**Kick-off: remote control humanoid toy robot**

Our retail customers want a remote control humanoid toy robot for children from three years. It should seem to walk and should notice the child, at the price of an everyday gift. Plan for 200,000 a year.

**What it does**
- It glides forwards and backwards, turns on the spot, and shuffles with its legs and arms swinging. It reaches at least 0.15 m/s on a level hard floor.
- It reacts to a hand moved in front of its chest, and to a handset with at least 24 commands, one of which stops everything.
- A child can pose the arms, and they stay put. A hand holds a 10 g pen.

**Limits**
- With its arms down and its feet side by side it is at most 300 mm high, 180 mm wide and 90 mm deep. It weighs at most 400 g without the handset.
- It stands on a 5 degree slope, facing up or down, with its arms in any pose.
- The supply is 3.7 V nominal. Average draw in play is 2.2 W, for 1 hour on a charge.
- It recharges from a USB type A port, 5 V and 0.5 A, in under 3 hours.
- It is used indoors, on hard floors and thin mats.
- EN 71-1 and EN 62115 apply. Cells that the user changes are reached only with a tool, and the fastenings of their cover stay with the cover.

**Cost and making**
- The aim is 8 euros ex works for robot, handset and charging lead.
- We mould and assemble plastic toys, and buy in motors and electronic parts. Our tool room builds moulds that simply open and shut, so every side action needs a reason. Assembly is by hand with powered screwdrivers, and we can't weld housings.

**Design reasoning**

**What the floor and the slope ask**

At the 400 g limit, a 5 degree slope pulls back with 3.9 N x sin 5 = 0.34 N. Starting at 0.4 m/s2 adds 0.16 N, and rolling at 5% of the weight 0.20 N. That is 0.7 N in all, which is little. Balance is harder. I take a wheelbase of 44 mm, which fits well inside the depth limit, and estimate the centre of mass at 110 mm, midway between the wheels. The robot then tips at atan(22/110) = 11 degrees. Both arms held straight ahead or behind bring that down to about 7. Weight therefore belongs in the feet.

I settle on 264 mm height. At 300 mm with the same walls, the roughly 230 g of plastic would grow by the square of the height, some 70 g, and break the mass limit.

**Driven feet instead of driven joints**

Real walking needs at least four powered joints. Small servos at perhaps 1.50 euros each would take 6 of the 8 euros. One motor in the body, cranking legs on ratchet wheels, is cheap but can't turn on the spot.

So each foot gets one motor, one driven wheel and one free roller, and the feet stand 60 mm apart. Both motors together make the robot glide, opposite ways make it spin, and pulses in turn push one foot ahead of the other.

**Legs that keep the sole flat**

A rigid leg swung 12 degrees would tilt its sole as much and lift one end of the wheelbase by 44 x sin 12 = 9 mm. Each thigh is therefore a parallelogram: 45 mm from hip to knee, with an acetal link 12 mm ahead. Each foot moves 45 x sin 12 = 9.4 mm either way and stays level.

Both thighs turn on one hardened 4 mm axle through the pelvis. A child who bends a leg sideways with 10 N at floor level puts 10 x 137 = 1370 N mm into it, or 218 MPa. A 3 mm axle would see 517 MPa and bend three times as far. The link pin, 3 mm, also runs through the pelvis, and a curved slot in each thigh stops against it.

**One rocker for legs and arms**

An upright acetal rocker in the torso has two cross arms. Their ball ends lie in forks on the hips and shoulders, so one leg goes back as the other goes forward, and each arm swings against its leg. Twelve degrees at the hip give 12 x 8/10.7 = 9 at the rocker and 9 x 26.6/14 = 17 at the shoulder.

A leaf of 301 stainless, 0.25 x 4.4 mm, closes the stride. It presses with about 2.8 N on pads 8 mm from the axis. That is 22 N mm, or about 0.2 N at each foot. It must stay this weak: by my estimate, opposite pushes above 0.3 N skid the rollers and turn the robot instead of opening the step. At full stride I estimate 4.2 N on one pad, which bends the leaf with 4.2 x 11.5 x 27.5/39 = 34 N mm, or about 740 MPa. That calls for hard spring strip.

**A gearbox in each boot**

Motors in the torso would raise the centre of mass and need shafts past the knee. A 130 motor, 25 x 20 x 15 mm, fits in the shin with its shaft down.

A spur train of 56 to 1 needs about four stages and can be pushed backwards. A single-start worm on 28 teeth, then 12 teeth to 24 through an idler, does it in three meshes. Its lead angle is 5.7 degrees, so it should hold without a brake. At 10,000 rpm the 20 mm wheel makes 179 rpm, or 0.187 m/s.

The slope case needs 3.5 mN m a wheel, against 20 rated. Stalled, the wheel gets 55 mN m, or 9.2 N at the pinion's teeth. With 3.5 mm of face, module 0.5 and a form factor of 0.245, that is 9.2/(3.5 x 0.5 x 0.245) = 21 MPa, which acetal bears, as it yields at about 65. The gears run on 2 mm steel pins in a split ABS case. The tyre is TPE.

**Arms posed by hand**

Cost rules out motors here. Rubber rings hold shoulder, lift, elbow, wrist and thumb. A level arm with a pen needs about 0.26 N x 45 mm + 0.1 N x 100 mm = 22 mN m. I aim for 80 to 100 at shoulder and elbow. When a child turns an arm, the shoulder crank meets ribs in the torso at 20 degrees, so the rocker takes little of the twist.

**One receiver for hand and handset**

A radio link would still need a separate hand sensor. Infrared does both: two emitters and one 38 kHz receiver sit behind the chest band, and the receiver also reads the handset. Each sits in a black TPE shade that runs out through chest and band, because white plastic would leak light from emitter to receiver.

The handset has a silicone keypad of 27 keys and two AAA cells. Clips keep the door's two M2 screws in the door, and the screws run in brass inserts.

**Supply and leads**

A pouch cell of 800 mAh holds 3.0 Wh and lies in the back, which is 3 mm deeper there than a 600 mAh cell would need. Each motor has a resettable fuse that holds 0.35 A, against 0.27 A running and 1 A stalled. The motors' leads pass knee and hip with slack. The arms have no wires.

**Shells that open and shut**

At 200,000 a year every plastic piece is injection moulded. Head, torso and limbs are pairs of ABS half shells with 1.8 mm walls, split in their middle plane, so that ribs, bosses and half bearings all draw one way. Thread-forming 2.2 mm screws close them. Turquoise trim is moulded separately, mostly 1.2 mm thick, which saves masking and painting. It is cemented on, except for the ear caps, which are trapped by their brims.

Side actions remain for the shoulder crank's bore, the arm pivot's bore and the thumb pin's hole. The first keeps the wall even; the other two cross the draw in one piece. Two more form dimples in the pelvis. Those are styling, and the first thing to drop if cost bites.

**Order of assembly and service**

Gearboxes, legs, arms and head are built first. Hip axle and link pin join the legs. The torso front then lies on its face as a nest: legs, rocker, arms, spring and head are laid in, the leads are plugged in, and the back goes on with four screws. The leads are at least 30 mm over length, so the back can be held clear.

To reach the cell, the same four screws and the main board's two come out; the cell itself is glued to the back. The boots open once the legs are out of the body and apart, since their caps are split along the same seam. The thigh's screws lie under a cemented plate, so a thigh can't be opened without breaking it off.

**Check against the brief**

- Size: met, 264 x 162 x 80 mm against 300 x 180 x 90.
- Mass: met, 354 g against 400.
- Speed: to be tested. It works out at about 0.18 m/s at 3.7 V, but falls to the target near 3.1 V, so the last minutes of a charge could miss it. The controller therefore ends play at about 3.2 V, where 0.18 x 3.2/3.7 = 0.156 m/s is left. That is only 4% over the target, so the cut-off must be set from speeds measured on the floor. All this takes the motors as almost unloaded: at 0.27 A each they may turn a fifth slower, near 0.15 m/s even at 3.7 V. They then need a faster winding.
- Gliding, turning and shuffling on hard floors and thin mats, and hand sensing: to be tested.
- Commands: to be tested. There are 27 keys, one of them meant for stop, but what they do is software.
- Slope: to be tested. The estimate is 7 degrees with the arms out. The 0.8 Ah cell takes about 0.3 of them, braking uses 2, and a pen in one hand more than 1. Skids under toe and heel touch at about 6 and 7 degrees and catch it. Braking with a pen leaves under 4, so on the slope it tips onto them. Facing down with arms ahead, the driven wheels carry (tan 7 - tan 5)/(2 x tan 11) = 9% of the weight. That 0.3 N only equals the slope's pull, so they may slide. Braking must be gentler, and weight must go lower or the rollers need drag.
- Posing and pen: not met when the robot is lifted, as an arm held out can then sink (see below). On the floor it is to be tested, as ring friction is an estimate.
- One hour at 2.2 W: met by calculation. The two motors alone take 2.0 W, leaving 0.2 W for the electronics, which is still to be measured. A new 0.6 Ah cell would hold just enough, with nothing left for ageing or the early cut-off. The 0.8 Ah cell holds 0.8 x 3.7 = 2.96 Wh, or 2.96/2.2 = 1.35 hours when new, which leaves a quarter of it for both. It adds 5 g high up, back included, and that takes about 0.3 degrees off the angle at which the robot tips.
- Recharging: to be tested. 0.8 Ah at 0.4 A is 2 hours, plus the taper. At 0.3 A it would be 2.7 hours before the taper, so the charger is set to 0.4 A, which the port allows.
- EN 71-1 and EN 62115: to be tested. The handset's door needs a tool and keeps its screws.
- Cost: not costed. Parts, moulds and labour must still be priced against the 8 euros. The 47 tapping screws are the largest labour item I would attack.

One weak spot is the light spring. One arm held straight ahead loads the rocker about as much as the spring does, and a pen adds to it. On the floor the worms hold the feet, but a lifted robot may hang with one leg forward. The arm would sink up to 17 degrees, so it doesn't stay put: the rocker's ratio to the shoulders must come down.

design.py (build123d, millimetres) builds the pieces and their assembly, and ends with product, the parts list, where each made piece names the folder of its shop programs. Its other words: bodies: what moves as one, the first standing still; joins: how the copies of a body hold; joints: a tree, each at 0 in the pose drawn; holds_by: the pair that keeps a setting, or hand, or load; flexible: thin and springy; stops: copies that meet at the end of a range; loops: pins that close a linkage; couples: gears, screws, belts and cables; rolls: how it runs on the floor; cables: drawn only; order: each copy with the way it comes from, and how far; show: about six seconds of the product at work; along: threaded on before the wire is fixed; beside: lies by the product; bends: pressed aside as the other moves; yearly: how many are made in a year; spec: the ratings, loads, sizes and flows of such a product; drives: what moves each axis; tools: tool points with their payload. Part 1 of 4:

FILE: design.py
"""Gesture-controlled toy robot, 264 mm tall, that slides and shuffles on a driven wheel in each boot."""

import math
from bisect import bisect
from functools import cache
from itertools import accumulate

from build123d import *


# Every half shell stands on its parting plane XY and is drawn from the mould along Z; y runs up the link.
# Rows are (y, x from, x to, depth of the first half, depth of the second half, fullness).
# Outlines run anticlockwise; a corner is (x, y) or (x, y, radius). Those named HALF are the right side of a symmetric one.
FRONT, BACK = 0, 1
OUTER, INNER = 0, 1
LEFT, RIGHT = 1, -1
OVER = Rot(0, 180, 0)

# Mouldings
WALL = 1.8
RIB = 1.0
DRAFT, RIB_DRAFT, PIN_DRAFT, WINDOW_DRAFT, SKIN_DRAFT, SHUT_DRAFT = 1.2, 1.0, 0.7, 2.0, 2.0, 3.0
RELIEF = 0.6  # height of raised panels
TRIM, BOND = 1.2, 0.08  # thickness of the turquoise trim, and its cement line
PEG_D, PEG_PLAY = 2.4, 0.1
PLAY = 0.2  # on the diameter of running fits
PIN_PLAY, PIN_SLIP, PIN_PRESS, LEAD_IN = 0.1, 0.15, 0.03, 0.5  # a bore that runs on a steel pin, slips over it or grips it, and the funnel at its mouth
CORD, SQUEEZE, GROOVE = 1.5, 0.35, 1.9  # rubber rings that keep shoulders, elbows and thumbs where they are set
RING_ROOM = CORD - SQUEEZE
ABOVE, BELOW = 40, -1  # heights that clear every half shell

# Thread-forming screws and their bosses
SCREW_D, SCREW_LENGTH, LONG_SCREW, SCREW_HEAD_D, SCREW_HEAD = 2.2, 6.5, 13, 4.2, 1.8
PILOT_D, CLEAR_D, POST_D, WELL_D, WELL_BOSS_D = 1.8, 2.5, 4.5, 4.8, 7.2
SPIGOT, WELL_FLOOR = 0.8, 1.5
SEAT = SPIGOT + WELL_FLOOR

# Head
HEAD = [(y, -w, w, *rest) for y, w, *rest in [
    (213.6, 3.5, 5, 3, 2), (215, 7.5, 10, 6.5, 2), (218.3, 12, 14.3, 11, 2), (223, 16, 17.3, 15, 2.1), (229, 19, 19.3, 18.5, 2.1), (236, 20.7, 20.4, 20.8, 2.1),
    (243, 21.1, 20.7, 21.5, 2.1), (249, 20.3, 19.8, 20.6, 2.1), (254, 18.2, 17.4, 18.3, 2.1), (258.5, 14.3, 13.4, 14.3, 2), (261.8, 8.8, 8.4, 8.8, 2), (263.1, 3, 3, 3, 2)]]
HELMET_HALF = [(26, 229), (26, 249.7), (10.3, 249.7), (13.5, 268)]
JAW_HALF = {FRONT: [(5.5, 216, 1.5), (8.2, 229)], BACK: []}
SMILE_HALF = [(3.2, 222.4, 5), (6.3, 225.4)]
CREST_HALF = [(0, 255.3, 1), (6.8, 258.4, 1), (10.5, 267)]
VISOR_HALF = [(17.4, 232.7, 0.8), (18.8, 244.1, 0.8)]
VISOR_BRIM, VISOR_Z = 1.5, 6
EAR_Y, EAR_D, EAR_X, EAR_STEP = 236.2, 15.6, 26, (22.8, 0.3)
EAR_CAP_D, EAR_CAP_RISE, EAR_BRIM_D = 9.6, 1.4, 11
NECK, NECK_FLANGE, NECK_FLANGE_THICK = 11, 15, 1.5  # square, so that the head can't turn
NECK_RING_D, NECK_NIP = 17, 0.03  # the ring stands on the collar's floor, which it and the flange nip between them
HEAD_SCREWS = [(-11, 253.5), (11, 253.5)]
SPEAKER_D, SPEAKER_Y, SPEAKER_Z, SPEAKER_RIM = 27, 239, 10.5, 2
GRILLE_D, GRILLE_PITCH = 1.6, 3.6
EYE_BOARD_HALF = [(5, 225.5), (14, 233), (14, 244), (5, 252.5)]
EYE_SCREWS, EYE_BOARD_Z = [(0, 228.7), (0, 249.3)], 9

# Torso
CHEST = [(y, -w, w, *rest) for y, w, *rest in [
    (155, 20, 18.9, 14.5, 2.5), (164, 25.3, 19.7, 17.5, 2.5), (172, 28.7, 21.3, 19.3, 2.5), (180, 31.3, 23.1, 20.5, 2.5), (187, 33.5, 23.6, 21, 2.6),
    (197, 34.8, 22.6, 20.5, 2.7), (206, 34.3, 19.4, 18.2, 2.8), (212, 32.3, 14.8, 14.3, 2.8), (216, 26.5, 8.8, 8.6, 2.6), (217.8, 17, 3.8, 3.8, 2.4)]]
CHEST_HEM_Y, APRON_HALF = 163.5, [(0, 156.2), (7, 157, 8), (12.5, 163.5)]
WAIST = [(155, -24.4, 24.4, 16.3, 16.3, 2.7), (161, -24.4, 24.4, 16.3, 16.3, 2.7), (168, -24.2, 24.2, 16.2, 16.2, 2.7)]
BELT = [(148, -25.4, 25.4, 17.4, 17.4, 2.8), (154.5, -26, 26, 18, 18, 2.8), (161, -24.6, 24.6, 16.6, 16.6, 2.8)]
BELT_Y = (151.6, 158)
PELVIS_X, PELVIS_WALL = 17, 2.7  # its sides carry the legs' two pins
PELVIS = [(y, -w, w, *rest) for y, w, *rest in [
    (124, 15, 7.5, 5, 3.3), (127, 16.5, 11.6, 8.5, 3.7), (131, PELVIS_X, 13.3, 11.8, 4), (137, PELVIS_X, 13.7, 14, 4), (145, PELVIS_X, 14.8, 15.3, 4), (155, PELVIS_X, 16, 16, 4)]]
PELVIS_Y = 125
PELVIS_PLATE_HALF, PELVIS_PLATE = [(14.3, 132.6), (16.7, 135), (16.7, 152.5)], [(130, 7), (154, 7), (154, 16.8), (130, 13.6)]
BARREL_R, BARREL_Z, DIMPLE_AT, DIMPLE_D, DIMPLE_DEEP = 3, 12.4, (146, 10), 3.2, 1  # the roll over the link pin, and the dimple in each side of the pelvis
FLANK_LIP = [(-2, 17.8), (0, 17.8), (0, 11), (-2, 11)]  # under each pod: along the shoulder's axis, and down from it
BUCKLE_HALF = [(7.3, 136.5), (12.1, 141.2), (12.1, 152.5)]
NOSE, NOSE_TOP = [(160.2, -3.5, 3.5, 19.8, 0, 3.2), (162.5, -7, 7, 21.3, 0, 3.6), (167, -10, 10, 22.2, 0, 4), (174, -12.5, 12.5, 22.5, 0, 4)], 171.4
COLLAR_Y, COLLAR_HALF = 213, [(7.6, 207), (15.6, 225)]
COLLAR_SLOPE = {FRONT: (9, 23), BACK: (8, 8)}  # where the scoop's floor starts to fall, and by how many degrees
PACK_HALF, PACK_Z, PACK_EDGE = [(24.3, 170.8, 4.5), (24.3, 204.2, 4.5)], 25.6, 2.4  # room for the cell
BAND_HALF = [(0, 172), (8.6, 173, 20), (16, 175, 10), (21, 172.8, 10), (30, 165), (36, 174.6), (25.5, 188, 10), (20, 192, 6), (13.4, 188.8, 10), (8.4, 186.6, 10), (0, 186.2)]
BAND_Z, BAND_PEGS = 7.5, [(-21, 181), (21, 181)]
SENSOR_Y, SENSOR_PITCH, SENSOR_D, SENSOR_Z = 180.7, 10.4, 7.4, 23
SENSORS = [(k * SENSOR_PITCH, SENSOR_Y) for k in (-1, 0, 1)]
EMITTERS = SENSORS[::2]
LENS_D, LENS_Z, LENS_RIM, LENS_GRIP, SLEEVE_D, SLEEVE_Z = 6.2, 20.4, 1.1, 0.08, 9.3, 16.5
SHADE_MOUTH, SHADE_FOOT_D, SHADE_WALL = 5.4, 9.8, 0.7  # the foot takes a 5 mm LED or the receiver with its leads
LEDGE_D, LEDGE_LAND = 5.2, 0.6  # behind the lens, which snaps past it; it clears a 5 mm LED
BUTTON_Y, BUTTON_D, BUTTON_Z, BUTTON_LEAN, BEZEL_D = 197.2, 12.4, 23.3, 11, 16
BUTTON_BRIM_D, BUTTON_STOP_Z, BUTTON_FREE, BUTTON_TRAVEL = 14.2, 17.2, 0.4, 1.5  # the brim traps the button, but lets the switch come right out
SWITCH, SWITCH_HIGH, PLUNGER, PLUNGER_HIGH = 5.8, 5.5, 2, 4
CRUSH_D, CRUSH = 0.8, 0.1  # ribs that grip the plunger
JACK_Y, JACK_HOLE_D = 167, 4.2
JACK_D, JACK_HIGH, JACK_BORE, JACK_PIN = 5.4, 7.5, 3.7, 1.3  # takes a 3.5 x 1.35 barrel plug
TORSO_SCREWS = [(x, y) for y, across in ((155.3, 18.5), (208, 15)) for x in (-across, across)]
BOARD, BOARD_Z, BOARD_HOLE_D = 1.2, 11, 2.4
SENSOR_BOARD_HALF = [(13, 162.5, 1), (17, 166, 1), (17, 190, 1), (13.5, 203, 1)]
SENSOR_SCREWS = [(-11.3, 193), (11.3, 193), (-9, 168)]
MAIN_BOARD_HALF = [(15.8, 163.5, 1), (24.6, 177.8, 1), (24.6, 181, 1), (20, 185, 1), (20, 194.5, 1), (17, 202, 1)]
MAIN_SCREWS = [(-21.7, 179), (21.7, 179)]
CELL_PLUG, MOTOR_PLUG, HEAD_PLUG, SENSOR_PLUG = (0, 170), (10.5, 170), (8, 198.6), (15.6, 178.5)  # on the main board
SENSOR_BOARD_PLUG, EYE_BOARD_PLUG = (13.6, 171), (0, 236)
CELL, CELL_Y, CELL_ROOM = (37, 25.5, 10.3), 187.5, 0.5  # 102535 pouch with its protection board and tape, and the room round it

# Legs: the thigh and the link ahead of it are a parallelogram, which keeps the sole level. The body's weight stands between the two, and so seats the pins of both.
LEG_X, HIP_Y, KNEE_Y, STRIDE = 30, 137, 92, 12
PIVOT_X, LINK_X, LINK_DROP = 4, -8, 8
HIP_PIN_D, LINK_PIN_D, PIN_X, FOOT_PIN_LENGTH = 4, 3, 35, 22  # hip axle and link pin run through the pelvis into both thighs
HIP, KNEE = (PIVOT_X, HIP_Y), (PIVOT_X, KNEE_Y)
LINK_TOP, LINK_FOOT = (LINK_X, HIP_Y - LINK_DROP), (LINK_X, KNEE_Y - LINK_DROP)
LINK_EYE_D, LINK_HALF, LINK_BAR, LINK_FLANGE, LINK_WEB = 6.2, 4, 5, 1.6, 2.4  # an H section
TAB_HALF, TAB_X, TAB_Y, TAB_STEP = 8, -12.4, (83, 88.7, 92.5), 2.3
HIP_HUB_D, HIP_HUB_Z, HIP_LAND, HIP_THRUST, TONGUE_X, TONGUE = 7.2, 5, 3, 0.25, 7, 1.5
WIRE_WAY, WIRE_WAY_AT, WIRE_NOTCH = (6.4, 5), (1.4, 129.2), 3.4  # passes a JST PH plug
WIRE_X, WIRE_CLIPS, WIRE_CLIP_Z = -0.6, (102, 112), 4.5
THIGH = [(88, -16.6, 10.2, 14.9, 16, 3.8), (97, -16.6, 10.6, 14.7, 16.4, 3.7), (115, -16.4, 11.8, 13.6, 16.3, 3.2), (132, -15, 12.5, 10.6, 16, 2.8),
         (142, -11.6, 11, 7.6, 14, 2.5), (148, -7.4, 7.5, 4.8, 10, 2.3), (150.8, -2.8, 2.8, 2.4, 4, 2.2)]
THIGH_HEM = [(-14.3, 91.8), (16, 90.4), (16, 160), (-22, 160), (-22, 103.4)]
HIP_FACE, HIP_RECESS = LEG_X - PELVIS_X - 0.4, [(-20, 121.2), (20, 125.4), (20, 160), (-20, 160)]
CRANK_AT = (0, 145)
THIGH_SCREWS = [(1.5, 120), CRANK_AT]  # under the side plate; the upper one also holds the crank
PLATE = [(112, -10, 10, 15.4, 0, 2.6), (132, -12, 12, 13, 0, 2.6), (152, -10, 10, 6.9, 0, 2.6)]
PLATE_HALF = [(3.4, 115, 1.5), (6, 124, 20), (7, 136, 20), (6, 144), (4.2, 149.3, 1)]
PLATE_SPINE_HALF, PLATE_GROOVES = [(1.8, 117.5, 1), (3.4, 133), (2.6, 146.5, 1)], (129.5, 132, 134.5)
PLATE_PEGS = [(0, 127.5), (-2, 139)]
KNEE_D, KNEE_GAP, KNEE_FACE, KNEE_EAR, KNEE_PIN_D, KNEE_BOSS_D = 18, 1.1, (11.3, 14.7), 3.8, 3, 7
SHIN = [(27, 0, 31, 16, 16, 3), (38, -3.5, 28.5, 16.6, 16.8, 3), (48, -7.3, 25.5, 17, 18, 3.2), (60, -10.8, 21, 16.8, 18.6, 3.3), (72, -13.8, 15.5, 15.6, 17.8, 3.5), (88, -17.2, 9.4, 14.3, 16.8, 3.7)]
SHIN_TOP = 85.2
SHIN_HEM = [(-24, 54), (-1, 39.6, 8), (11, 38.5), (20, 29), (40, 29), (40, SHIN_TOP), (-24, SHIN_TOP)]
KNEE_COLLAR, KNEE_COLLAR_TOP = [(y, -11.6, 9, 13, 14.2, 4) for y in (80, 85, 90)], 87.8
ANKLE = [(22, -2, 30.5, 13.6, 13.6, 3.3), (34, -2.5, 28.3, 13.4, 13.4, 3.3), (46, -3, 24.5, 13.2, 13.2, 3.3)]
ANKLE_AT, ANKLE_D, ANKLE_Z = (16, 37.5), 19, (20.2, 21.5)
INSTEP = [(27, -16.5, 10, 10, 10, 2.6), (37, -14.8, 10, 9.7, 9.7, 2.6), (43, -11.3, 9, 8, 8, 2.4), (47, -5, 6, 4, 4, 2.2)]
FOOT = [(3, -36, 35.3, 20.8, 18, 2.6), (9, -38.8, 37.8, 23.3, 20.3, 2.6), (16, -38.3, 37, 22.2, 19.8, 2.6), (22, -37.2, 35.3, 20.5, 18.8, 2.6),
        (28, -34.3, 31, 17.8, 16.8, 2.5), (33, -28.5, 22, 13.5, 12.6, 2.3), (35.6, -21, 12, 7, 6.6, 2.2), (36.3, -14, 2, 2.6, 2.6, 2.1)]
FOOT_EGG, SOLE_Y = 0.08, 5.5
CALF_PLATE = [(-4.5, 42, 1), (4.5, 39.8, 1), (15.5, 51.5, 1.5), (9.5, 74, 0.6), (3, 56)]
CALF_SLOT = [(7.6, 45), (12.4, 50.1), (11.6, 50.9), (6.8, 45.8)]
# Toe and heel caps have a seam down the middle, like the boot that they are cemented to
TOE_CAP = [(-46, 0), (-8.5, 0), (-7.5, 11, 10), (-11.5, 21, 10), (-19, 25, 10), (-31, 22.3, 20), (-46, 22.3)]
HEEL_CAP = [(15, 0), (44, 0), (44, 27.5), (29, 27.5, 8), (18.5, 20, 12), (15.3, 10, 10)]
TOE_BAND_Y, TOE_BAND = 8.6, 0.3  # the toe cap's upright band stands proud of the bevel below it
SKID_Y, SKID_HALF = 1.6, 6
TOE_SKID = [(-34.6, SKID_Y), (-32, SKID_Y), (-30, 5), (-37.8, 5)]
HEEL_SKID = [(34.6, SKID_Y), (37.4, SKID_Y), (39.2, 4.4), (38.6, 8), (34.6, 8)]
BOOT_SCREWS = [(1, 84), (-2.6, 48), (-31, 13), (29.6, 24)]

# Foot drive, 56 to 1
MODULE, BACKLASH, PRESSURE = 0.5, 0.1, 20
WORM_WHEEL_TEETH, PINION_TEETH, IDLER_TEETH, WHEEL_TEETH = 28, 12, 28, 24
WORM_PITCH_D, WORM_LENGTH, WORM_WHEEL_WIDE, GEAR_Z, GEAR_HUB_D = 5, 10, 2.4, (3.9, 7.4), 3.9
WHEEL_D, RIM_D, TYRE_WIDE, ROLLER_D, ROLLER_WIDE, AXLE_D, AXLE_LENGTH = 20, 15, 5.6, 16, 8, 2, 20
WHEEL_AT, ROLLER_AT, WORM_WHEEL_AT = (24.5, WHEEL_D / 2), (-19.5, ROLLER_D / 2), (9, 25.5)
TYRE_STRETCH, TYRE_FLANGE, TYRE_ROOM, GEAR_BORE, END_ROOM = 0.05, 0.6, 0.8, 2.15, 0.5  # stretched on, the tyre takes 0.3 of its room
GATE_RELIEF = (5.2, 0.4)  # in the cover, over the gates of worm wheel and idler
MOTOR_LEAN, MOTOR_FACE = 18, 8.2
MOTOR_D, MOTOR_FLATS, MOTOR_LENGTH, MOTOR_NOSE, MOTOR_TAIL, MOTOR_SHAFT = 20, 15, 25, (6, 1.6), (10, 2), 9.5  # size 130
MOTOR_BOARD, MOTOR_SOCKET = (11, 0.8), (5.9, 4.5, 6)  # the suppressor's board, with a JST PH socket
CASE_WALL, CASE_INSIDE, CASE_PEG_D, CASE_PEG = 1.4, 7.6, 5, 2.1
CASE_SCREWS = [(-1, 19.5), (-3.4, 57)]

# Cranks and rocker
JOURNAL_D, FLANGE_D, FLANGE = 7, 10, 1.4
KEY, KEY_R, KEY_FLOOR, CRANK_D, CRANK_FLANGE, PRONG = 4.2, 1, 4.5, 9.6, 1.2, (2, 4)
CRANK_X, CRANK_WINDOW = PELVIS_X - PELVIS_WALL - PLAY, (6.9, 4.4)
HIP_LEVER, HIP_LEVER_X = CRANK_AT[1] - HIP_Y, 10.7
SHOULDER_LEVER, SHOULDER_LEVER_T, SHOULDER_RIB_T = 14, -8, -11
LEVER, SHOULDER_FORK_WIDE, BALL_D = 3, 8.4, 4
SWING_STOP, SWING_STOP_T, SWING_STOP_DOWN = 20, -9, 8  # the shoulder crank's stops: its angle each way, and the ribs' corner, along and below its axis
# The rocker's foot overhangs its lower bearing: if both legs are forced the same way it springs 1.4 mm, at 34 MPa, and the hips' stops take the rest
ROCKER_D, ROCKER_ROOT_D, ROCKER_NECK_D, ROCKER_BEARINGS, ROCKER_COLLAR_D = 4.5, 4.2, 2.8, (157, 205.3), 7

# Stride spring: a leaf that lies loose on two seats and presses on two pads of the rocker. It holds the legs together,
# but gives before the rollers skid sideways, so that a step opens the stride and doesn't turn the robot
LEAF_Y, LEAF_Z, LEAF_PAD_X, LEAF_SEAT_X = 161.4, 2.5, 8, 19.5
LEAF_THICK, LEAF_WIDE, LEAF_FLAT, LEAF_WING, LEAF_BEND_R = 0.25, 4.4, 8.6, 12.6, 2
LEAF_ANGLE, LEAF_FREE = 6, 10  # of each wing as it sits, and how much further it is bent

# Arms: t runs outward along the shoulder's axis, and the arm hangs square to it
SHOULDER, SHOULDER_TILT, POD_PIVOT_T = (29.3, 205.4), 20, 12.3
POD = [(-1, -10.8, 11, 11.7, 11.7, 3), (6, -11.9, 12.7, 13, 13, 3.1), (14, -12.3, 13.8, 13.6, 13.6, 3.1), (20, -12, 12.9, 13, 13, 2.9),
       (23.5, -9.9, 10.3, 10.8, 10.8, 2.6), (25.5, -5.6, 6.3, 6.5, 6.5, 2.3), (26.2, -1.8, 2.8, 2.5, 2.5, 2.2)]
POD_GAP, POD_HUB_T, POD_FLANGE_D, POD_FLANGE = 0.3, 4.4, 11.4, 1.7
POD_RING_T, POD_SCREWS, POD_SEAT = (POD_GAP + POD_HUB_T) / 2, [(-8.2, 4.2), (8.4, 4.2)], 6  # a screw clamps the hub on each side of the crank
PAD = [(-16, 4.2), (2.5, 5.8, 10), (8.3, 9.5, 4), (7.6, 17.6, 4), (-2, 20, 20), (-16, 19.2)]
PAD_RIM, PAD_PEG = 1.5, (5.3, 12.3)
DISC_R, DISC_TOP, DISC_HALF, ARM_NECK, LIFT = 10.2, 5.5, 4, (8, 4.5), 90
BLADE_RIB, BLADE_TAPER, BLADE_ROOT_Y = (-12.1, -10.9), (-14, -19), -20.6
BICEPS_TAB = (3.5, -13.6, 10.2)  # half its width, its top and its outer face
UPPER_ARM_Y, ELBOW_Y, ELBOW_R, TONGUE_HALF, ELBOW_SEAM, ELBOW_BEND = (-28, -15.8), -36, 7.4, 3.5, 20, 60
BICEPS = [(-30, -9.6, 9.6, 9.8, 9.8, 3.5), (-22, -10, 10, 10.3, 10.3, 3.5), (-14, -10, 10, 10.4, 10.4, 3.5)]
FORK = [(-45, -9.4, 9.4, 9.3, 9.3, 3.2), (-35, -9.2, 9.2, 9.3, 9.3, 3.2), (-24, -8.9, 8.9, 9.2, 9.2, 3.2)]
ELBOW_BOSS_D, ELBOW_BOSS_Z, UPPER_ARM_SCREW = 12.4, 10.1, (0, -22)
PIVOT_D, PIVOT_BORE, LIFT_SEAT, ELBOW_SEAT = 4.3, 4.8, DISC_HALF + RING_ROOM, TONGUE_HALF + RING_ROOM  # each pivot's screw seats on its post
FOREARM = [(-64, -10, 10, 10.3, 10.3, 2.7), (-50, -9.9, 9.9, 10.1, 10.1, 2.7), (-36, -9.5, 9.5, 9.9, 9.9, 2.9)]
FOREARM_FACET = (9, 16)  # it starts so far from the elbow, and runs out toward this width at the cuff
BULGE_Y, BULGE, FOREARM_SCREW = -55.3, (3.8, 6.4, 2.2), (0, -63.6)
CUFF = [(-70.3, 18.2, 6), (-67.2, 23, 8.2), (-65, 23.1, 8.2), (-62.3, 21.3, 7.5)]  # y, width, corner radius
CUFF_BORE, CUFF_BORE_R, CUFF_FLOOR = 17.4, 6.2, 1.2
WRIST_D, WRIST_FLANGE_D, HAND_TOP, KNUCKLES_Y = 5.9, 9, -70.6, -85.8
WRIST_RING_D, WRIST_RING_Y, WRIST_CORD, WRIST_SQUEEZE, WRIST_GROOVE = 4.5, HAND_TOP - WALL / 2, 1.0, 0.2, 1.3
HAND = [(-88, -10.6, 10.6, 10.6, 3.4, 3), (-79, -11, 11, 13.1, 3.4, 3), (-69, -10.2, 10.2, 10.9, 3.4, 3)]
PALM = [(-83, -10.9, 10.9, 12.6, 0, 3.4), (-76, -10.8, 10.8, 11.8, 0, 3.4), (-69, -10.1, 10.1, 10.4, 0, 3.4)]
PALM_HEEL, PALM_SLOPE, HAND_SCREW = (-76, 11.8), 26, (2.5, -80.1)
FINGER_PITCH, FINGER_WIDE = 5.3, 4.3  # a millimetre of steel stands between the fingers
FINGER_STUD_D, FINGER_STUD, FINGER_FLAT = 2.2, 0.4, 1.4  # the mock rivet in the last joint stands proud on the hand's two edges
OUTER_FINGER = [(-84.8, 3.6, 6), (-89.8, 1.8, 6), (-93.4, -2, 5.6), (-95.4, -6.6, 5.4), (-96.9, -12, 3.9), (-98, -16.2, 2)]  # y, z, thickness
MIDDLE_FINGER = [(-84.8, 7.6, 6.4), (-90.8, 5, 6.4), (-94.8, -0.4, 5.6), (-96.3, -6.6, 5.2), (-97.5, -12, 3.9), (-98.6, -16.6, 2)]
FINGERS = [((k - 1.5) * FINGER_PITCH, path) for k, path in enumerate((OUTER_FINGER, MIDDLE_FINGER, MIDDLE_FINGER, OUTER_FINGER))]
THUMB_AT, THUMB_HUB_R, THUMB_WIDE, THUMB_OPEN = (-3.6, -75.6, 8.4), 2.6, 4.4, 45
THUMB = [(-6.4, -8, 1), (-5.8, -10.4, 3), (-1.6, -15.4, 1), (1.3, -14.2, 1), (-2, -9.4, 2), (-2.6, -6, 1), (0.6, -3.4)]  # from its pivot
THUMB_KNUCKLE = [(-8, -7.4, 0.8), (-3.4, -7.4, 0.8), (-3.4, -2.4, 0.8), (-5.8, -2.4), (-8, -4.6, 0.8)]
THUMB_PIN_X, THUMB_PIN_LENGTH = -7.4, 10
KNURL_D, KNURL_LENGTH, KNURL_TEETH = 2.2, 2.2, 12  # on the thumb's pin and the motor's shaft

# Remote control
REMOTE_HALF = [(21.6, -26, 1), (27.7, -31.7, 4), (41.4, -31.7, 4), (50.8, -21.2, 4), (44, 8.3, 2), (49, 19.5, 4), (42, 30, 4), (27, 30, 4), (24, 28, 1)]
KEY_PANEL_HALF = [(35.5, -19.5), (39, -15.5), (35, 8), (35, 21), (32.5, 23.5)]
PAD_AT, PAD_KEY, ARROW_HALF = (22.7, 10), 6, [(3.4, 4.5, 0.6), (6.6, 7.7, 0.6), (5.5, 9, 0.6)]
CENTRE_KEYS = [[(8.5, 11.2, 0.8), (8.5, 13.8, 0.8), (6.5, 15.8, 0.8)], [(0, 2, 2), (7.5, 5.2, 0.8), (7.5, 9.2, 0.8)], [(4.8, -11.8, 0.6), (6.5, -9.7, 0.6), (4.8, -7.6, 0.6)]]
KEY_SIZE, KEY_ROWS, KEY_RISE = (9.4, 4.2), [(-3.6, (6.3, 22.7)), (-9.7, (17, 28.4)), (-15.6, (5.6, 17, 28.4))], 0.7
LAMP_AT, LAMP_HOLE_D = (0, 21.3), 2
BUMPER_STEPS = [[(27.5, -33), (41.5, -33), (39, -28.8), (30, -28.8)], [(30, 27.2), (39.5, 27.2), (42, 31.5), (27.5, 31.5)]]
REMOTE_TOP, REMOTE_DEEP, REMOTE_EDGE, EMITTER_HOLE_D, REMOTE_AT = 8, 13.6, 1.4, 5.6, (128, 8)
REMOTE_SCREWS = [(way * x, y) for x, y in ((41, -22.5), (40, 20.5)) for way in (1, -1)]
MAT_Z, REMOTE_PEGS = 3.9, [(-12.5, 19), (12.5, 19), (13.6, -3.6)]
MAT, KEY_TRAVEL, PILL_D, PILL = 0.8, 1, 2.5, 0.5
SKIRT_OUTSIDE, SKIRT_INSIDE = [(MAT, 0.85), (2.2, 0)], [(-1, 0.35), (0.6, 0.35), (1.9, -0.45)]  # height, and how far outside the key; about 3 N in 40 Shore A
AIR_WAY, MAT_STUDS = (1, 0.3), [(-13.6, -3.6), *((way * 32.8, y) for y in (19, -3.6) for way in (1, -1)), (-9.4, -9.7), (9.4, -9.7)]
MAT_HALF = [(35.5, -19.5, 2), (35.5, 21.5, 2), (4, 21.5, 1), (4, 17.2, 1)]
REMOTE_BOARD_HALF, BOARD_RESTS = [(36, -21, 1), (36, 23.5, 1)], [(way * x, y) for x, y in ((23, 17), (33, 9), (9, 0), (16, -15)) for way in (1, -1)]
BAY, BAY_Y, BAY_FLOOR, BAY_WALL, CELLS_Z, CELL_PITCH = (50.4, 22), -7, 1.2, 1.2, 6.5, 10.8  # two AAA cells
AAA, CONTACT_X, CONTACT_BUTTON, CONTACT_FREE = (10.3, 44.3), 24.7, 0.7, 7
DOOR, DOOR_THICK, DOOR_CUP, DOOR_SCREWS = (70, 25.4), 1.5, 1.7, [(-30.2, BAY_Y), (30.2, BAY_Y)]
DOOR_SEAT, NAIL_NOTCH_D = REMOTE_DEEP - SCREW_HEAD - 0.1, 6
CAPTIVE_D, CAPTIVE_HEAD, CAPTIVE_LENGTH, CLIP_SEAT_D, CLIP_SEAT = 2, (4, 1.6), 8, 1.5, (4.5, 4.95)  # M2; its clip meets the door once the thread is free
CLIP_D, CLIP, INSERT_D, INSERT_LENGTH, INSERT_BOSS_D = 4, 0.4, 3, 4, 8  # DIN 6799 and a brass insert
INSERT_Z = DOOR_SEAT - CLIP_SEAT[1] - 0.25

# Charging lead
USB_SHELL, USB_BODY, USB_LAMP_D, USB_AT = (12, 12, 4.5), (22, 15, 7.5), 2.4, (86, -32.5)  # USB type A
BARREL_PLUG, BARREL_GRIP, BARREL_AT = (3.5, 9.5), (7.5, 18), (168, -32.5)  # 3.5 x 1.35 barrel plug


def tan(degrees):
    return math.tan(math.radians(degrees))


def polar(centre, radius, degrees):
    return centre[0] + radius * math.cos(math.radians(degrees)), centre[1] + radius * math.sin(math.radians(degrees))


def bearing(a, b):
    return math.degrees(math.atan2(b[1] - a[1], b[0] - a[0]))


def even(rows, count):
    """Rows at even steps, on smooth curves through the given ones."""
    steps = [math.hypot(b[0] - a[0], max(abs(v - u) for u, v in zip(a[1:4], b[1:4]))) for a, b in zip(rows, rows[1:])]
    rates = [[(v - u) / h for u, v in zip(a, b)] for a, b, h in zip(rows, rows[1:], steps)]
    inner = [[(p * k + q * h) / (h + k) for p, q in zip(a, b)] for a, b, h, k in zip(rates, rates[1:], steps, steps[1:])]
    slopes = [[2 * r - s for r, s in zip(rates[0], inner[0])], *inner, [2 * r - s for r, s in zip(rates[-1], inner[-1])]]
    out = []
    for i in range(count):
        s, k = i * sum(steps) / (count - 1), 0
        while k < len(steps) - 1 and s > steps[k]:
            s, k = s - steps[k], k + 1
        t, h = s / steps[k], steps[k]
        out.append([(1 + 2 * t) * (1 - t) ** 2 * a + t * (1 - t) ** 2 * h * p + t * t * (3 - 2 * t) * b + t * t * (t - 1) * h * q
                    for a, b, p, q in zip(rows[k], rows[k + 1], slopes[k], slopes[k + 1])])
    return out


def arch(y, x0, x1, depth, fullness, slope, egg, spans=16, fine=600):
    """Evenly spaced points over one half section, and its two directions at the parting. egg widens the toe and squares the heel."""
    middle, half = (x0 + x1) / 2, (x1 - x0) / 2
    lean, curve = min(slope * depth, half / 2), []
    for k in range(fine + 1):
        c, s = math.cos(k * math.pi / fine), math.sin(k * math.pi / fine)
        n = fullness + 12 * egg * (c > 0)
        r = (abs(c) ** n + abs(s) ** n) ** (-1 / n)
        curve.append(Vector(middle + (half - lean * r * s) * r * c, y, depth * r * s * (1 - egg * r * c)))
    run = [0, *accumulate((b - a).length for a, b in zip(curve, curve[1:]))]
    spots = [(bisect(run, s := run[-1] * k / spans) - 1, s) for k in range(1, spans)]
    points = [curve[0], *(curve[i] + (curve[i + 1] - curve[i]) * ((s - run[i]) / (run[i + 1] - run[i])) for i, s in spots), curve[-1]]
    return points, [Vector(-lean, 0, way * depth).normalized() for way in (1, -1)]


def body(rows, side, inset=0.0, egg=0.0):
    """One half of a sculpted body, lofted through its rows and a little past the parting. inset moves its skin in, or out if negative."""
    count = min(2 * len(rows), 18)
    rows = even([(*r[:3], r[3 + side], r[5]) for r in rows], count)
    near = [(max(k - 1, 0), min(k + 1, count - 1)) for k in range(count)]
    steep = [min(math.hypot(1, max(abs(rows[b][i] - rows[a][i]) for i in (1, 2)) / (rows[b][0] - rows[a][0])), 4) for a, b in near]
    arches = [arch(*row, tan(SKIN_DRAFT) * s, egg) for row, s in zip(rows, steep)]
    wires = []
    for k, (a, b) in enumerate(near):
        points, ways = arches[k]
        tangents = [ways[0], *(q - p for p, q in zip(points, points[2:])), ways[1]]
        points = [p - (v - u).cross(t).normalized() * inset for p, u, v, t in zip(points, arches[a][0], arches[b][0], tangents)]
        if k in (0, count - 1):
            level = sum(p.Y for p in points) / len(points)
            points = [Vector(p.X, level, p.Z) for p in points]
        ways = [ways[0] * (points[1] - points[0]).length, ways[1] * (points[-1] - points[-2]).length]
        points = [points[0] - ways[0], *points, points[-1] + ways[1]]
        top = Edge.make_spline(points, ways, parameters=list(range(len(points))), scale=False)
        wires.append(Wire([top, Edge.make_line(points[-1], points[0])]))
    return Solid.make_loft(wires)


def whole(half):
    """A symmetric outline from its right side."""
    return [*half, *((-x, *rest) for x, *rest in half[::-1] if x)]


def box(x0, x1, y0, y1, radius=0):
    return [(x0, y0, radius), (x1, y0, radius), (x1, y1, radius), (x0, y1, radius)]


def outline(corners, inset=0.0, z=0.0):
    """The closed line through the corners, moved in by inset."""
    points, turns = [Vector(c[0], c[1], z) for c in corners], []
    for k, corner in enumerate(corners):
        a, b = (points[k] - points[k - 1]).normalized(), (points[(k + 1) % len(points)] - points[k]).normalized()
        angle, inward = math.atan2(a.cross(b).Z, a.dot(b)), Vector(0, 0, 1).cross(a + b).normalized()
        tip = points[k] + inward * (inset / math.cos(angle / 2))
        if len(corner) > 2 and corner[2]:
            radius = max(corner[2] - math.copysign(1, angle) * inset, 0.1)
            leg, rise = radius * abs(math.tan(angle / 2)), math.copysign(radius / math.cos(angle / 2) - radius, angle)
            turns.append([tip - a * leg, tip + inward * rise, tip + b * leg])
        else:
            turns.append([tip])
    edges = []
    for turn, following in zip(turns, [*turns[1:], turns[0]]):
        edges += [Edge.make_three_point_arc(*turn)] if len(turn) > 1 else []
        edges.append(Edge.make_line(turn[-1], following[0]))
    return Wire(edges)


def prism(corners, z0=BELOW, z1=ABOVE, inset=0.0, draft=DRAFT, true_at=None):
    """An outline raised from z0 to z1. It narrows upward by draft, and has its size at true_at (the parting, or z0 above it)."""
    true_at = max(z0, 0) if true_at is None else true_at
    return Solid.make_loft([outline(corners, inset + (z - true_at) * tan(draft), z) for z in (z0, z1)], ruled=True)


def rib(corners, z0=BELOW):
    """A rib inside a shell, from z0 to the wall."""
    return prism(corners, z0, draft=-RIB_DRAFT)


def cone(at, d, z0, z1=ABOVE, draft=-RIB_DRAFT):
    """A round boss or hole of diameter d at z0. It narrows upward by draft."""
    plane = Plane((*at, z0))
    return Solid.make_cone(d / 2, d / 2 - (z1 - z0) * tan(draft), z1 - z0, plane) if draft else Solid.make_cylinder(d / 2, z1 - z0, plane)


def bore(at, d, z0, z1=ABOVE):
    return cone(at, d, z0, z1, 0)


def rod(start, end, d):
    way = Vector(end) - Vector(start)
    return Solid.make_cylinder(d / 2, way.length, Plane(start, x_dir=(0, 0, -1) if abs(way.Z) < 1e-9 else None, z_dir=way))


def across(corners, half, inset=0.0):
    """An outline in (y, z), drawn out along x to both sides."""
    return Solid.extrude(Plane.YZ.offset(-half) * Face(outline(corners, inset)), Vector(2 * half, 0, 0))


def turned(profile):
    """A round piece about Z, from its corners (radius, z)."""
    with BuildPart() as part:
        with BuildSketch(Plane.XZ):
            add(Face(outline(profile)))
        revolve(axis=Axis.Z)
    return part.part


def half_of(*bodies):
    """The union of the bodies above the parting."""
    with BuildPart() as half:
        add(bodies[0])
        for other in bodies[1:]:
            add(other)
        add(Solid.make_box(400, 600, 100, Plane((-200, -200, 0))), mode=Mode.INTERSECT)
    return half.part


def room(*bodies):
    """The union of the bodies, which is what a shell is hollowed by."""
    with BuildPart() as union:
        for one in bodies:
            add(one)
    return union.part


def mirrored(part):
    with BuildPart() as other:
        add(part)
        mirror(about=Plane.XY, mode=Mode.REPLACE)
    return other.part


def pilot(at, z0=BELOW, z1=ABOVE):
    """The cored hole that a screw forms its thread in."""
    return cone(at, PILOT_D, z0, z1, PIN_DRAFT)


def posts(places, z0=BELOW):
    return [cone(at, POST_D, z0) - pilot(at, z0) for at in places]


def spigots(places):
    """The posts' tips, which locate the other half."""
    return [bore(at, POST_D - 0.1, -SPIGOT, 0.5) - pilot(at) for at in places]


def well_bosses(places, z0=BELOW):
    return [cone(at, WELL_BOSS_D, z0) for at in places]


def wells(places, seat=SEAT):
    """Counterbores that the screws' heads lie in."""
    return [cone(at, WELL_D, seat) for at in places]


def sockets(places):
    """Seats for the spigots, with a lead-in, and the screws' way through them."""
    seat = POST_D / 2 + 0.03
    socket = turned([(0, BELOW), (seat + 0.3, BELOW), (seat + 0.3, 0), (seat, 0.3), (seat, SPIGOT), (CLEAR_D / 2, SPIGOT), (CLEAR_D / 2, SEAT + 0.5), (0, SEAT + 0.5)])
    return [Pos(*at) * socket for at in places]


def peg_holes(places, z0):
    return [bore(at, PEG_D + PEG_PLAY, z0) for at in places]


def pin_seat(at, d, z0, z1, lead=LEAD_IN):
    """A bore from z0 to z1, with a funnel at z0."""
    return Pos(*at) * turned([(0, z0 - 0.2), (d / 2 + lead, z0 - 0.2), (d / 2 + lead, z0), (d / 2, z0 + lead), (d / 2, z1), (0, z1)])


# Head

def ear(way, inset):
    """The barrel on one side of the helmet, with a step, a rounded edge and a crowned face."""
    radius, face, (step_x, step) = EAR_D / 2 - inset, EAR_X - inset, EAR_STEP
    side = [(radius, 12)] if inset else [(radius + step, 12), (radius + step, step_x), (radius, step_x + step)]
    return Pos(0, EAR_Y) * Rot(0, 90 * way, 0) * Rot(0, 0, 90 - 90 * way) * turned([(0, 12), *side, (radius, face - 0.3, 2.2 - inset), (0, face + 0.2)])


@cache
def head_form(side, inset=0.0):
    return room(body(HEAD, side, inset), ear(1, inset), ear(-1, inset))


def head_notches():
    """Ways for the ear caps, and for the leads through the neck."""
    caps = [rod((way * (EAR_X - WALL - 1), EAR_Y, 0), (way * (EAR_X + 3), EAR_Y, 0), EAR_CAP_D + PLAY) for way in (1, -1)]
    return [*caps, prism(box(-NECK / 2 + WALL, NECK / 2 - WALL, COLLAR_Y - 4, COLLAR_Y + 6), BELOW, NECK / 2 - WALL, draft=SHUT_DRAFT)]


def visor_window(inset=0.0, z0=BELOW):
    return prism(whole(VISOR_HALF), z0, 24, inset, SHUT_DRAFT, 14)


def grille():
    return [bore((i * GRILLE_PITCH, SPEAKER_Y + j * GRILLE_PITCH), GRILLE_D, SPEAKER_Z + 4) for i in range(-2, 3) for j in range(-2, 3) if abs(i) + abs(j) < 4 and abs(i * j) < 2]


def head_half(side, inside):
    seat_y = COLLAR_Y - NECK_NIP
    flange_y = seat_y - WALL + NECK_NIP
    ring = rod((0, COLLAR_Y - 1, 0), (0, COLLAR_Y + 6, 0), NECK_RING_D) & prism(box(-12, 12, seat_y, COLLAR_Y + 5), z1=12)
    with BuildPart() as panels:  # brow band, centre stripe and jaw
        add(prism(whole(JAW_HALF[side] + HELMET_HALF), z1=26))
        if side == FRONT:
            add([prism(whole(CREST_HALF), inset=-0.15, draft=-DRAFT), prism(whole(SMILE_HALF), 10, draft=0)], mode=Mode.SUBTRACT)
        add(body(HEAD, side, -RELIEF), mode=Mode.INTERSECT)
    stop = EAR_X - WALL - TRIM - PLAY
    ear_ribs = [prism(box(x - RIB / 2, x + RIB / 2, EAR_Y - 8, EAR_Y + 8), z1=8, draft=-RIB_DRAFT) for x in (stop - RIB / 2, RIB / 2 - stop)]
    with BuildPart() as shell:
        add(half_of(head_form(side), panels.part, ring))
        add(prism(box(-NECK / 2, NECK / 2, flange_y - 0.5, COLLAR_Y + 4), 0, NECK / 2, draft=SHUT_DRAFT))
        add(prism(box(-NECK_FLANGE / 2, NECK_FLANGE / 2, flange_y - NECK_FLANGE_THICK, flange_y), 0, NECK_FLANGE / 2))
        add(head_form(side, WALL).cut(*ear_ribs, *inside), mode=Mode.SUBTRACT)
        add(head_notches(), mode=Mode.SUBTRACT)
    return shell.part


def make_head_front():
    with BuildPart() as part:
        add(head_half(FRONT, posts(HEAD_SCREWS) + posts(EYE_SCREWS, EYE_BOARD_Z)))
        add(spigots(HEAD_SCREWS))
        add(visor_window(), mode=Mode.SUBTRACT)
    return part.part


def make_head_back():
    centre = (0, SPEAKER_Y)
    seat = cone(centre, SPEAKER_D + 2.4, SPEAKER_Z - SPEAKER_RIM).cut(bore(centre, SPEAKER_D + 0.2, 0, SPEAKER_Z), cone(centre, SPEAKER_D - 1.6, 0, draft=RIB_DRAFT))
    with BuildPart() as part:
        add(head_half(BACK, [*well_bosses(HEAD_SCREWS), seat]))
        add(wells(HEAD_SCREWS) + grille(), mode=Mode.SUBTRACT)
        add(sockets(HEAD_SCREWS), mode=Mode.SUBTRACT)
    return part.part


def make_visor():
    low, high = VISOR_HALF[0][1] - VISOR_BRIM, VISOR_HALF[1][1] + VISOR_BRIM
    with BuildPart() as part:
        add(body(HEAD, FRONT, -0.2) & visor_window(0.12, VISOR_Z))
        add(body(HEAD, FRONT, WALL + BOND) & prism(box(-22, 22, low, high), VISOR_Z))
        add(body(HEAD, FRONT, WALL + BOND + TRIM), mode=Mode.SUBTRACT)
    return part.part


def make_crest():
    with BuildPart() as part:
        add(body(HEAD, FRONT, -BOND - TRIM))
        add(prism(whole(CREST_HALF), 0, 24, draft=RIB_DRAFT), mode=Mode.INTERSECT)
        add(body(HEAD, FRONT, -BOND), mode=Mode.SUBTRACT)
    return part.part


def make_ear_cap():
    """A domed hat, whose brim is trapped inside the ear."""
    radius, rim = EAR_CAP_D / 2, TRIM + WALL + 0.1
    with BuildPart() as part:
        with BuildSketch(Plane.XZ):
            with BuildLine():
                Polyline((radius, rim), (radius, TRIM - 0.1), (EAR_BRIM_D / 2, TRIM - 0.1), (EAR_BRIM_D / 2, 0), (radius - 1.2, 0), (radius - 1.3, rim - 0.7), (0, rim), (0, rim + EAR_CAP_RISE))
                TangentArc((0, rim + EAR_CAP_RISE), (radius, rim), tangent=(1, 0))
            make_face()
        revolve(axis=Axis.Z)
    return part.part


# Torso

def on_shoulder(t, down=0.0, way=1):
    """The point t out along the shoulder's axis, and down along the arm from it."""
    x, y = polar(polar(SHOULDER, t, SHOULDER_TILT), down, SHOULDER_TILT - 90)
    return way * x, y


def collar_scoop(side, inset):
    start, fall = COLLAR_SLOPE[side]
    floor = [(COLLAR_Y + 0.1, -5), (COLLAR_Y + 20, -5), (COLLAR_Y + 20, 30), (COLLAR_Y - 0.2 - (30 - start) * tan(fall), 30), (COLLAR_Y - 0.2, start)]
    return across(floor, 25, -inset) & prism(whole(COLLAR_HALF), -4, 28, -inset, -3)


@cache
def torso_form(side, inset=0.0):
    flanks = [(45, CHEST_HEM_Y), on_shoulder(0, 30), on_shoulder(0, -22)]
    hem = APRON_HALF if side == FRONT else []
    bodies = [(body(CHEST, side, inset) & prism(whole(hem + flanks), -9, 30, inset)) - collar_scoop(side, inset),
              body(WAIST, side, inset),
              body(BELT, side, inset) & prism(box(-40, 40, *BELT_Y), -9, 24, inset),
              body(PELVIS, side, inset) & prism(box(-40, 40, PELVIS_Y, 170), -9, 24, inset)]
    if side == FRONT:
        bodies.append(body(NOSE, FRONT, inset) & prism(box(-20, 20, 150, NOSE_TOP), 10, 26, inset, true_at=22))
    else:
        pack = prism(whole(PACK_HALF), 8, PACK_Z - inset, inset, 3, PACK_Z - 6)
        bodies.append(pack.fillet(PACK_EDGE - inset, pack.edges().group_by(Axis.Z)[-1]))
    return room(*bodies)


def pelvis_slots(y, width, depth, radius, inward=5):
    """A notch from the parting through each side of the pelvis, which has its width where its floor begins to round."""
    lean = tan(SHUT_DRAFT)
    mouth, floor = width / 2 + (depth - radius - BELOW) * lean, width / 2 - radius * lean
    slot = across([(y - mouth, BELOW), (y + mouth, BELOW), (y + floor, depth, radius), (y - floor, depth, radius)], (inward + 3) / 2)
    return [Pos(way * (PELVIS_X + (3 - inward) / 2), 0) * slot for way in (1, -1)]


def torso_notches(side):
    """Half bearings of the shoulder cranks and the rocker, seats of the legs' pins, and the ways for neck, hip cranks and leads."""
    notches = [prism(box(-NECK / 2 - 0.1, NECK / 2 + 0.1, COLLAR_Y - 4, COLLAR_Y + 3), BELOW, NECK / 2 + 0.1, draft=SHUT_DRAFT),
               rod((0, ROCKER_BEARINGS[0] - 2, 0), (0, ROCKER_BEARINGS[1] + 2, 0), ROCKER_D + PLAY),
               *(rod((*on_shoulder(SHOULDER_RIB_T - 2, 0, way), 0), (*on_shoulder(3, 0, way), 0), JOURNAL_D + PLAY) for way in (1, -1)),
               *pelvis_slots(CRANK_AT[1] - 0.15, *CRANK_WINDOW, KEY_R)]
    if side == FRONT:
        return notches + pelvis_slots(LINK_TOP[1], LINK_PIN_D + 0.03, LINK_PIN_D / 2 - LINK_X, LINK_PIN_D / 2, PELVIS_X / 2)
    return notches + pelvis_slots(HIP_Y, HIP_PIN_D + 0.03, HIP_PIN_D / 2 + PIVOT_X, HIP_PIN_D / 2) + pelvis_slots(LINK_TOP[1], LINK_PIN_D + 0.4, WIRE_NOTCH, 1)


def swing_stop(way):
    """The rib that the shoulder crank's fork meets just past its swing: the torso, not the rocker, takes the torque of posing the arm."""
    down, z = polar((0, 0), SHOULDER_FORK_WIDE / 2, 90 + SWING_STOP)
    corners = [(SWING_STOP_T, SWING_STOP_DOWN), (0, SWING_STOP_DOWN), (0, SWING_STOP_DOWN - RIB), (SWING_STOP_T, SWING_STOP_DOWN - RIB)]
    return rib([on_shoulder(*corner, way) for corner in corners[::way]], z + (SWING_STOP_DOWN - down) * tan(SWING_STOP - RIB_DRAFT))


def torso_half(side, panels, inside):
    ribs = [rib(box(-5, 5, y - RIB / 2, y + RIB / 2)) for y in ROCKER_BEARINGS]
    ribs.append(rib(box(-RIB / 2, RIB / 2, ROCKER_BEARINGS[0] - 4, ROCKER_BEARINGS[0]), ROCKER_D + 1))  # braces the lower bearing
    lips = []
    for way in (1, -1):
        middle = way * (PELVIS_X - PELVIS_WALL + 2)
        ribs.append(rib(box(middle - 2, middle + 2, PELVIS_Y - 2, BELT_Y[0] - 0.5)))
        ribs.append(Pos(*on_shoulder(SHOULDER_RIB_T, 0, way)) * Rot(0, 0, way * SHOULDER_TILT) * rib(box(-RIB / 2, RIB / 2, -5.5, 5.5)))
        ribs.append(swing_stop(way))
        lips.append(body(CHEST, side, -RELIEF) & prism([on_shoulder(t - 0.1, down, way) for t, down in FLANK_LIP[::way]], z1=24))
    with BuildPart() as shell:
        add(half_of(torso_form(side), *panels, *lips))
        add(torso_form(side, WALL).cut(*ribs, *inside), mode=Mode.SUBTRACT)
        add(torso_notches(side), mode=Mode.SUBTRACT)
    return shell.part


def dimple(way, reach=PELVIS_X + 2):
    return Pos(0, *DIMPLE_AT) * Rot(0, 90 * way, 0) * cone((0, 0), DIMPLE_D, PELVIS_X - 0.5 - DIMPLE_DEEP, reach, -SHUT_DRAFT)


def chest_windows():
    """The holes for the three shades, the button, the charging plug and the band's pegs."""
    return [*(cone(at, SENSOR_D + 0.1, SLEEVE_Z, draft=-PIN_DRAFT) for at in SENSORS), cone((0, BUTTON_Y), BUTTON_D + 0.4, BUTTON_STOP_Z + BUTTON_FREE),
            bore((0, JACK_Y), JACK_HOLE_D, BOARD_Z + JACK_HIGH - 1), *peg_holes(BAND_PEGS, 14)]


def make_torso_front():
    bezel = body(CHEST, FRONT, -RELIEF) & cone((0, BUTTON_Y), BEZEL_D, 16, draft=DRAFT)
    plate = across(PELVIS_PLATE, 20) & prism(whole(PELVIS_PLATE_HALF), 5, 20)
    buckle = across(PELVIS_PLATE, 20, -RELIEF) & prism(whole(BUCKLE_HALF), 8, 20)
    low, high = LINK_TOP[1] - BARREL_R, LINK_TOP[1] + BARREL_R
    barrel = across([(low - 0.3, BELOW), (high + 0.3, BELOW), (high, BARREL_Z, BARREL_R - 0.1), (low, BARREL_Z, BARREL_R - 0.1)], 20) & prism(box(-PELVIS_X - 0.1, PELVIS_X + 0.1, 120, 140), z1=16)
    sleeves = [cone(at, SLEEVE_D, SLEEVE_Z) for at in SENSORS]
    guide = cone((0, BUTTON_Y), BUTTON_D + 2.6, BUTTON_STOP_Z + BUTTON_FREE)
    with BuildPart() as part:
        add(torso_half(FRONT, [bezel, plate, buckle, barrel], [*posts(TORSO_SCREWS), *posts(SENSOR_SCREWS, BOARD_Z), *sleeves, guide]))
        add(spigots(TORSO_SCREWS))
        for x in (PELVIS_X - PELVIS_WALL / 2, PELVIS_WALL / 2 - PELVIS_X):  # hollow-ended tongues that shut the hip axle in its slots
            tongue = prism(box(x - 1.15, x + 1.15, HIP_Y - HIP_PIN_D / 2, HIP_Y + HIP_PIN_D / 2), HIP_PIN_D / 2 - PIVOT_X - 0.55, 0.5, draft=-RIB_DRAFT)
            add(tongue - rod((x - 2, HIP_Y, -PIVOT_X), (x + 2, HIP_Y, -PIVOT_X), HIP_PIN_D + 0.03))
        add([*chest_windows(), dimple(1), dimple(-1)], mode=Mode.SUBTRACT)
    return part.part

def leaf_seats():
    """At each end of the stride spring: a rib that presses on its back, and a cheek above it. A screw's boss is the cheek below."""
    back = LEAF_Z + (LEAF_SEAT_X - LEAF_FLAT - LEAF_BEND_R * tan(LEAF_ANGLE / 2)) * tan(LEAF_ANGLE) + LEAF_THICK
    top, ribs = LEAF_Y + LEAF_WIDE / 2 + PLAY, []
    for x in (LEAF_SEAT_X - RIB / 2, RIB / 2 - LEAF_SEAT_X):
        ribs.append(rib(box(x - RIB / 2, x + RIB / 2, LEAF_Y - LEAF_WIDE, top + RIB), back))
        ribs.append(Pos(x, 0) * across([(top, back + 1), (top + 0.05, back - 1), (top + 0.8, back - 2.4), (top + RIB + 0.4, back - 2.4), (top + RIB + 0.7, ABOVE), (top, ABOVE)], RIB / 2 - 0.05))
    return ribs


def make_torso_back():
    long, wide = CELL[0] / 2 + CELL_ROOM + 0.2, CELL[1] / 2 + CELL_ROOM + 0.2
    fence = [rib(box(x - RIB / 2, x + RIB / 2, y - 1.5, y + 1.5), BOARD_Z) for x in (-7, 7) for y in (CELL_Y - wide - 1.5, CELL_Y + wide + 1.5)]
    fence += [rib(box(x - RIB / 2, x + RIB / 2, CELL_Y - 4, CELL_Y + 4), BOARD_Z + 2) for x in (-long - RIB / 2, long + RIB / 2)]
    low, high = LINK_TOP[1] - LINK_PIN_D / 2, LINK_TOP[1] + LINK_PIN_D
    roots = [rib(box(x - TONGUE / 2, x + TONGUE / 2, PELVIS_Y - 2, high)) for x in (-TONGUE_X, TONGUE_X)]
    with BuildPart() as part:
        add(torso_half(BACK, [], [*well_bosses(TORSO_SCREWS), *posts(MAIN_SCREWS, BOARD_Z), *fence, *roots, *leaf_seats()]))
        for x in (-TONGUE_X, TONGUE_X):  # tongues that keep the link pin on the floor of its slots
            add(prism(box(x - TONGUE / 2, x + TONGUE / 2, low, high), LINK_X + LINK_PIN_D / 2 + 0.02, 0, draft=-RIB_DRAFT))
        add(wells(TORSO_SCREWS), mode=Mode.SUBTRACT)
        add(sockets(TORSO_SCREWS), mode=Mode.SUBTRACT)
    return part.part


def band_windows():
    radius = SENSOR_D / 2 + 0.05
    mouth = turned([(0, 18), (radius, 18), (radius, SENSOR_Z + 0.4), (radius + 1.2, 25), (0, 25)])
    return [Pos(*at) * mouth for at in SENSORS]


def make_chest_band():
    with BuildPart() as part:
        add(body(CHEST, FRONT, -BOND - TRIM))
        add(prism(whole(BAND_HALF), BAND_Z, 28, draft=RIB_DRAFT, true_at=12), mode=Mode.INTERSECT)
        add(body(CHEST, FRONT, -BOND).cut(*(bore(at, PEG_D, 15.5) for at in BAND_PEGS)), mode=Mode.SUBTRACT)
        add(band_windows(), mode=Mode.SUBTRACT)
    return part.part


def make_sensor_window():
    """Domed, and hollowed for the emitter's tip."""
    dome = SHADE_MOUTH / 2 - 0.1
    with BuildPart() as part:
        with BuildSketch(Plane.XZ):
            with BuildLine():
                Polyline((dome, LENS_RIM), (LENS_D / 2, LENS_RIM), (LENS_D / 2, 0), (2, 0), (1, 0.6), (0, 0.6), (0, 2))
                TangentArc((0, 2), (dome, LENS_RIM), tangent=(1, 0))
            make_face()
        revolve(axis=Axis.Z)
    return part.part


def shade_bore():
    """Room for the emitter or receiver, then a lead-in to the ledge that backs the lens, the seat that grips it and the lip that keeps it in."""
    foot, seat, shoulder, lip = SHADE_FOOT_D / 2 - SHADE_WALL, (LENS_D - LENS_GRIP) / 2, SLEEVE_Z - BOARD_Z, LENS_Z + LENS_RIM - BOARD_Z
    ledge = lip - LENS_RIM
    return turned([(0, BELOW), (foot, BELOW), (foot, 0), (foot - 0.1, shoulder - 1.6), (seat + 0.1, shoulder - 0.7),
                   (LEDGE_D / 2, ledge - LEDGE_LAND), (LEDGE_D / 2, ledge), (seat, ledge), (seat, lip),
                   (SHADE_MOUTH / 2, lip), (SHADE_MOUTH / 2, SENSOR_Z - BOARD_Z), (0, SENSOR_Z - BOARD_Z)])


def make_emitter_shade():
    """A black tube from the board out through chest and band, round the lens's edge too: no light passes from emitter to receiver through the white plastic."""
    foot, tube, shoulder, top = SHADE_FOOT_D / 2, SENSOR_D / 2, SLEEVE_Z - BOARD_Z, SENSOR_Z - BOARD_Z
    with BuildPart() as part:
        add(turned([(0, 0), (foot, 0), (foot - 0.1, shoulder - 0.6), (foot - 0.5, shoulder), (tube + 0.04, shoulder), (tube - 0.02, top), (0, top)]))
        add(shade_bore(), mode=Mode.SUBTRACT)
    return part.part


def button_form(inset=0.0):
    """A cap whose face leans back with the chest."""
    cap = cone((0, 0), BUTTON_D - 2 * inset, BUTTON_STOP_Z - TRIM - inset, draft=RIB_DRAFT)
    return cap.split(Plane.XY.rotated((-BUTTON_LEAN, 0, 0)).move(Pos(0, 0, BUTTON_Z - inset)), Keep.BOTTOM)


def make_power_button():
    top = BOARD_Z + SWITCH_HIGH + PLUNGER_HIGH
    with BuildPart() as part:
        add(button_form())
        fillet(part.faces().sort_by(Axis.Z)[-1].edges(), 0.6)
        add(bore((0, 0), BUTTON_BRIM_D, BUTTON_STOP_Z - TRIM, BUTTON_STOP_Z))
        add(button_form(1.2) - cone((0, 0), POST_D, top - 2.2), mode=Mode.SUBTRACT)
        with Locations((0, 0, top)):
            Box(PLUNGER + 0.1, PLUNGER + 0.1, 3, align=(Align.CENTER, Align.CENTER, Align.MAX), mode=Mode.SUBTRACT)
        add([bore(polar((0, 0), (PLUNGER + CRUSH_D) / 2 - CRUSH, turn), CRUSH_D, top - 1.8, top) for turn in (0, 90, 180, 270)])
    return part.part


def circuit_board(half, holes):
    with BuildPart() as part:
        with BuildSketch():
            add(Face(outline(whole(half))))
            with Locations(*holes):
                Circle(BOARD_HOLE_D / 2, mode=Mode.SUBTRACT)
        extrude(amount=BOARD)
    return part.part


def make_main_board():
    return circuit_board(MAIN_BOARD_HALF, MAIN_SCREWS)


def make_sensor_board():
    return circuit_board(SENSOR_BOARD_HALF, SENSOR_SCREWS)


def make_eye_board():
    return circuit_board(EYE_BOARD_HALF, EYE_SCREWS)
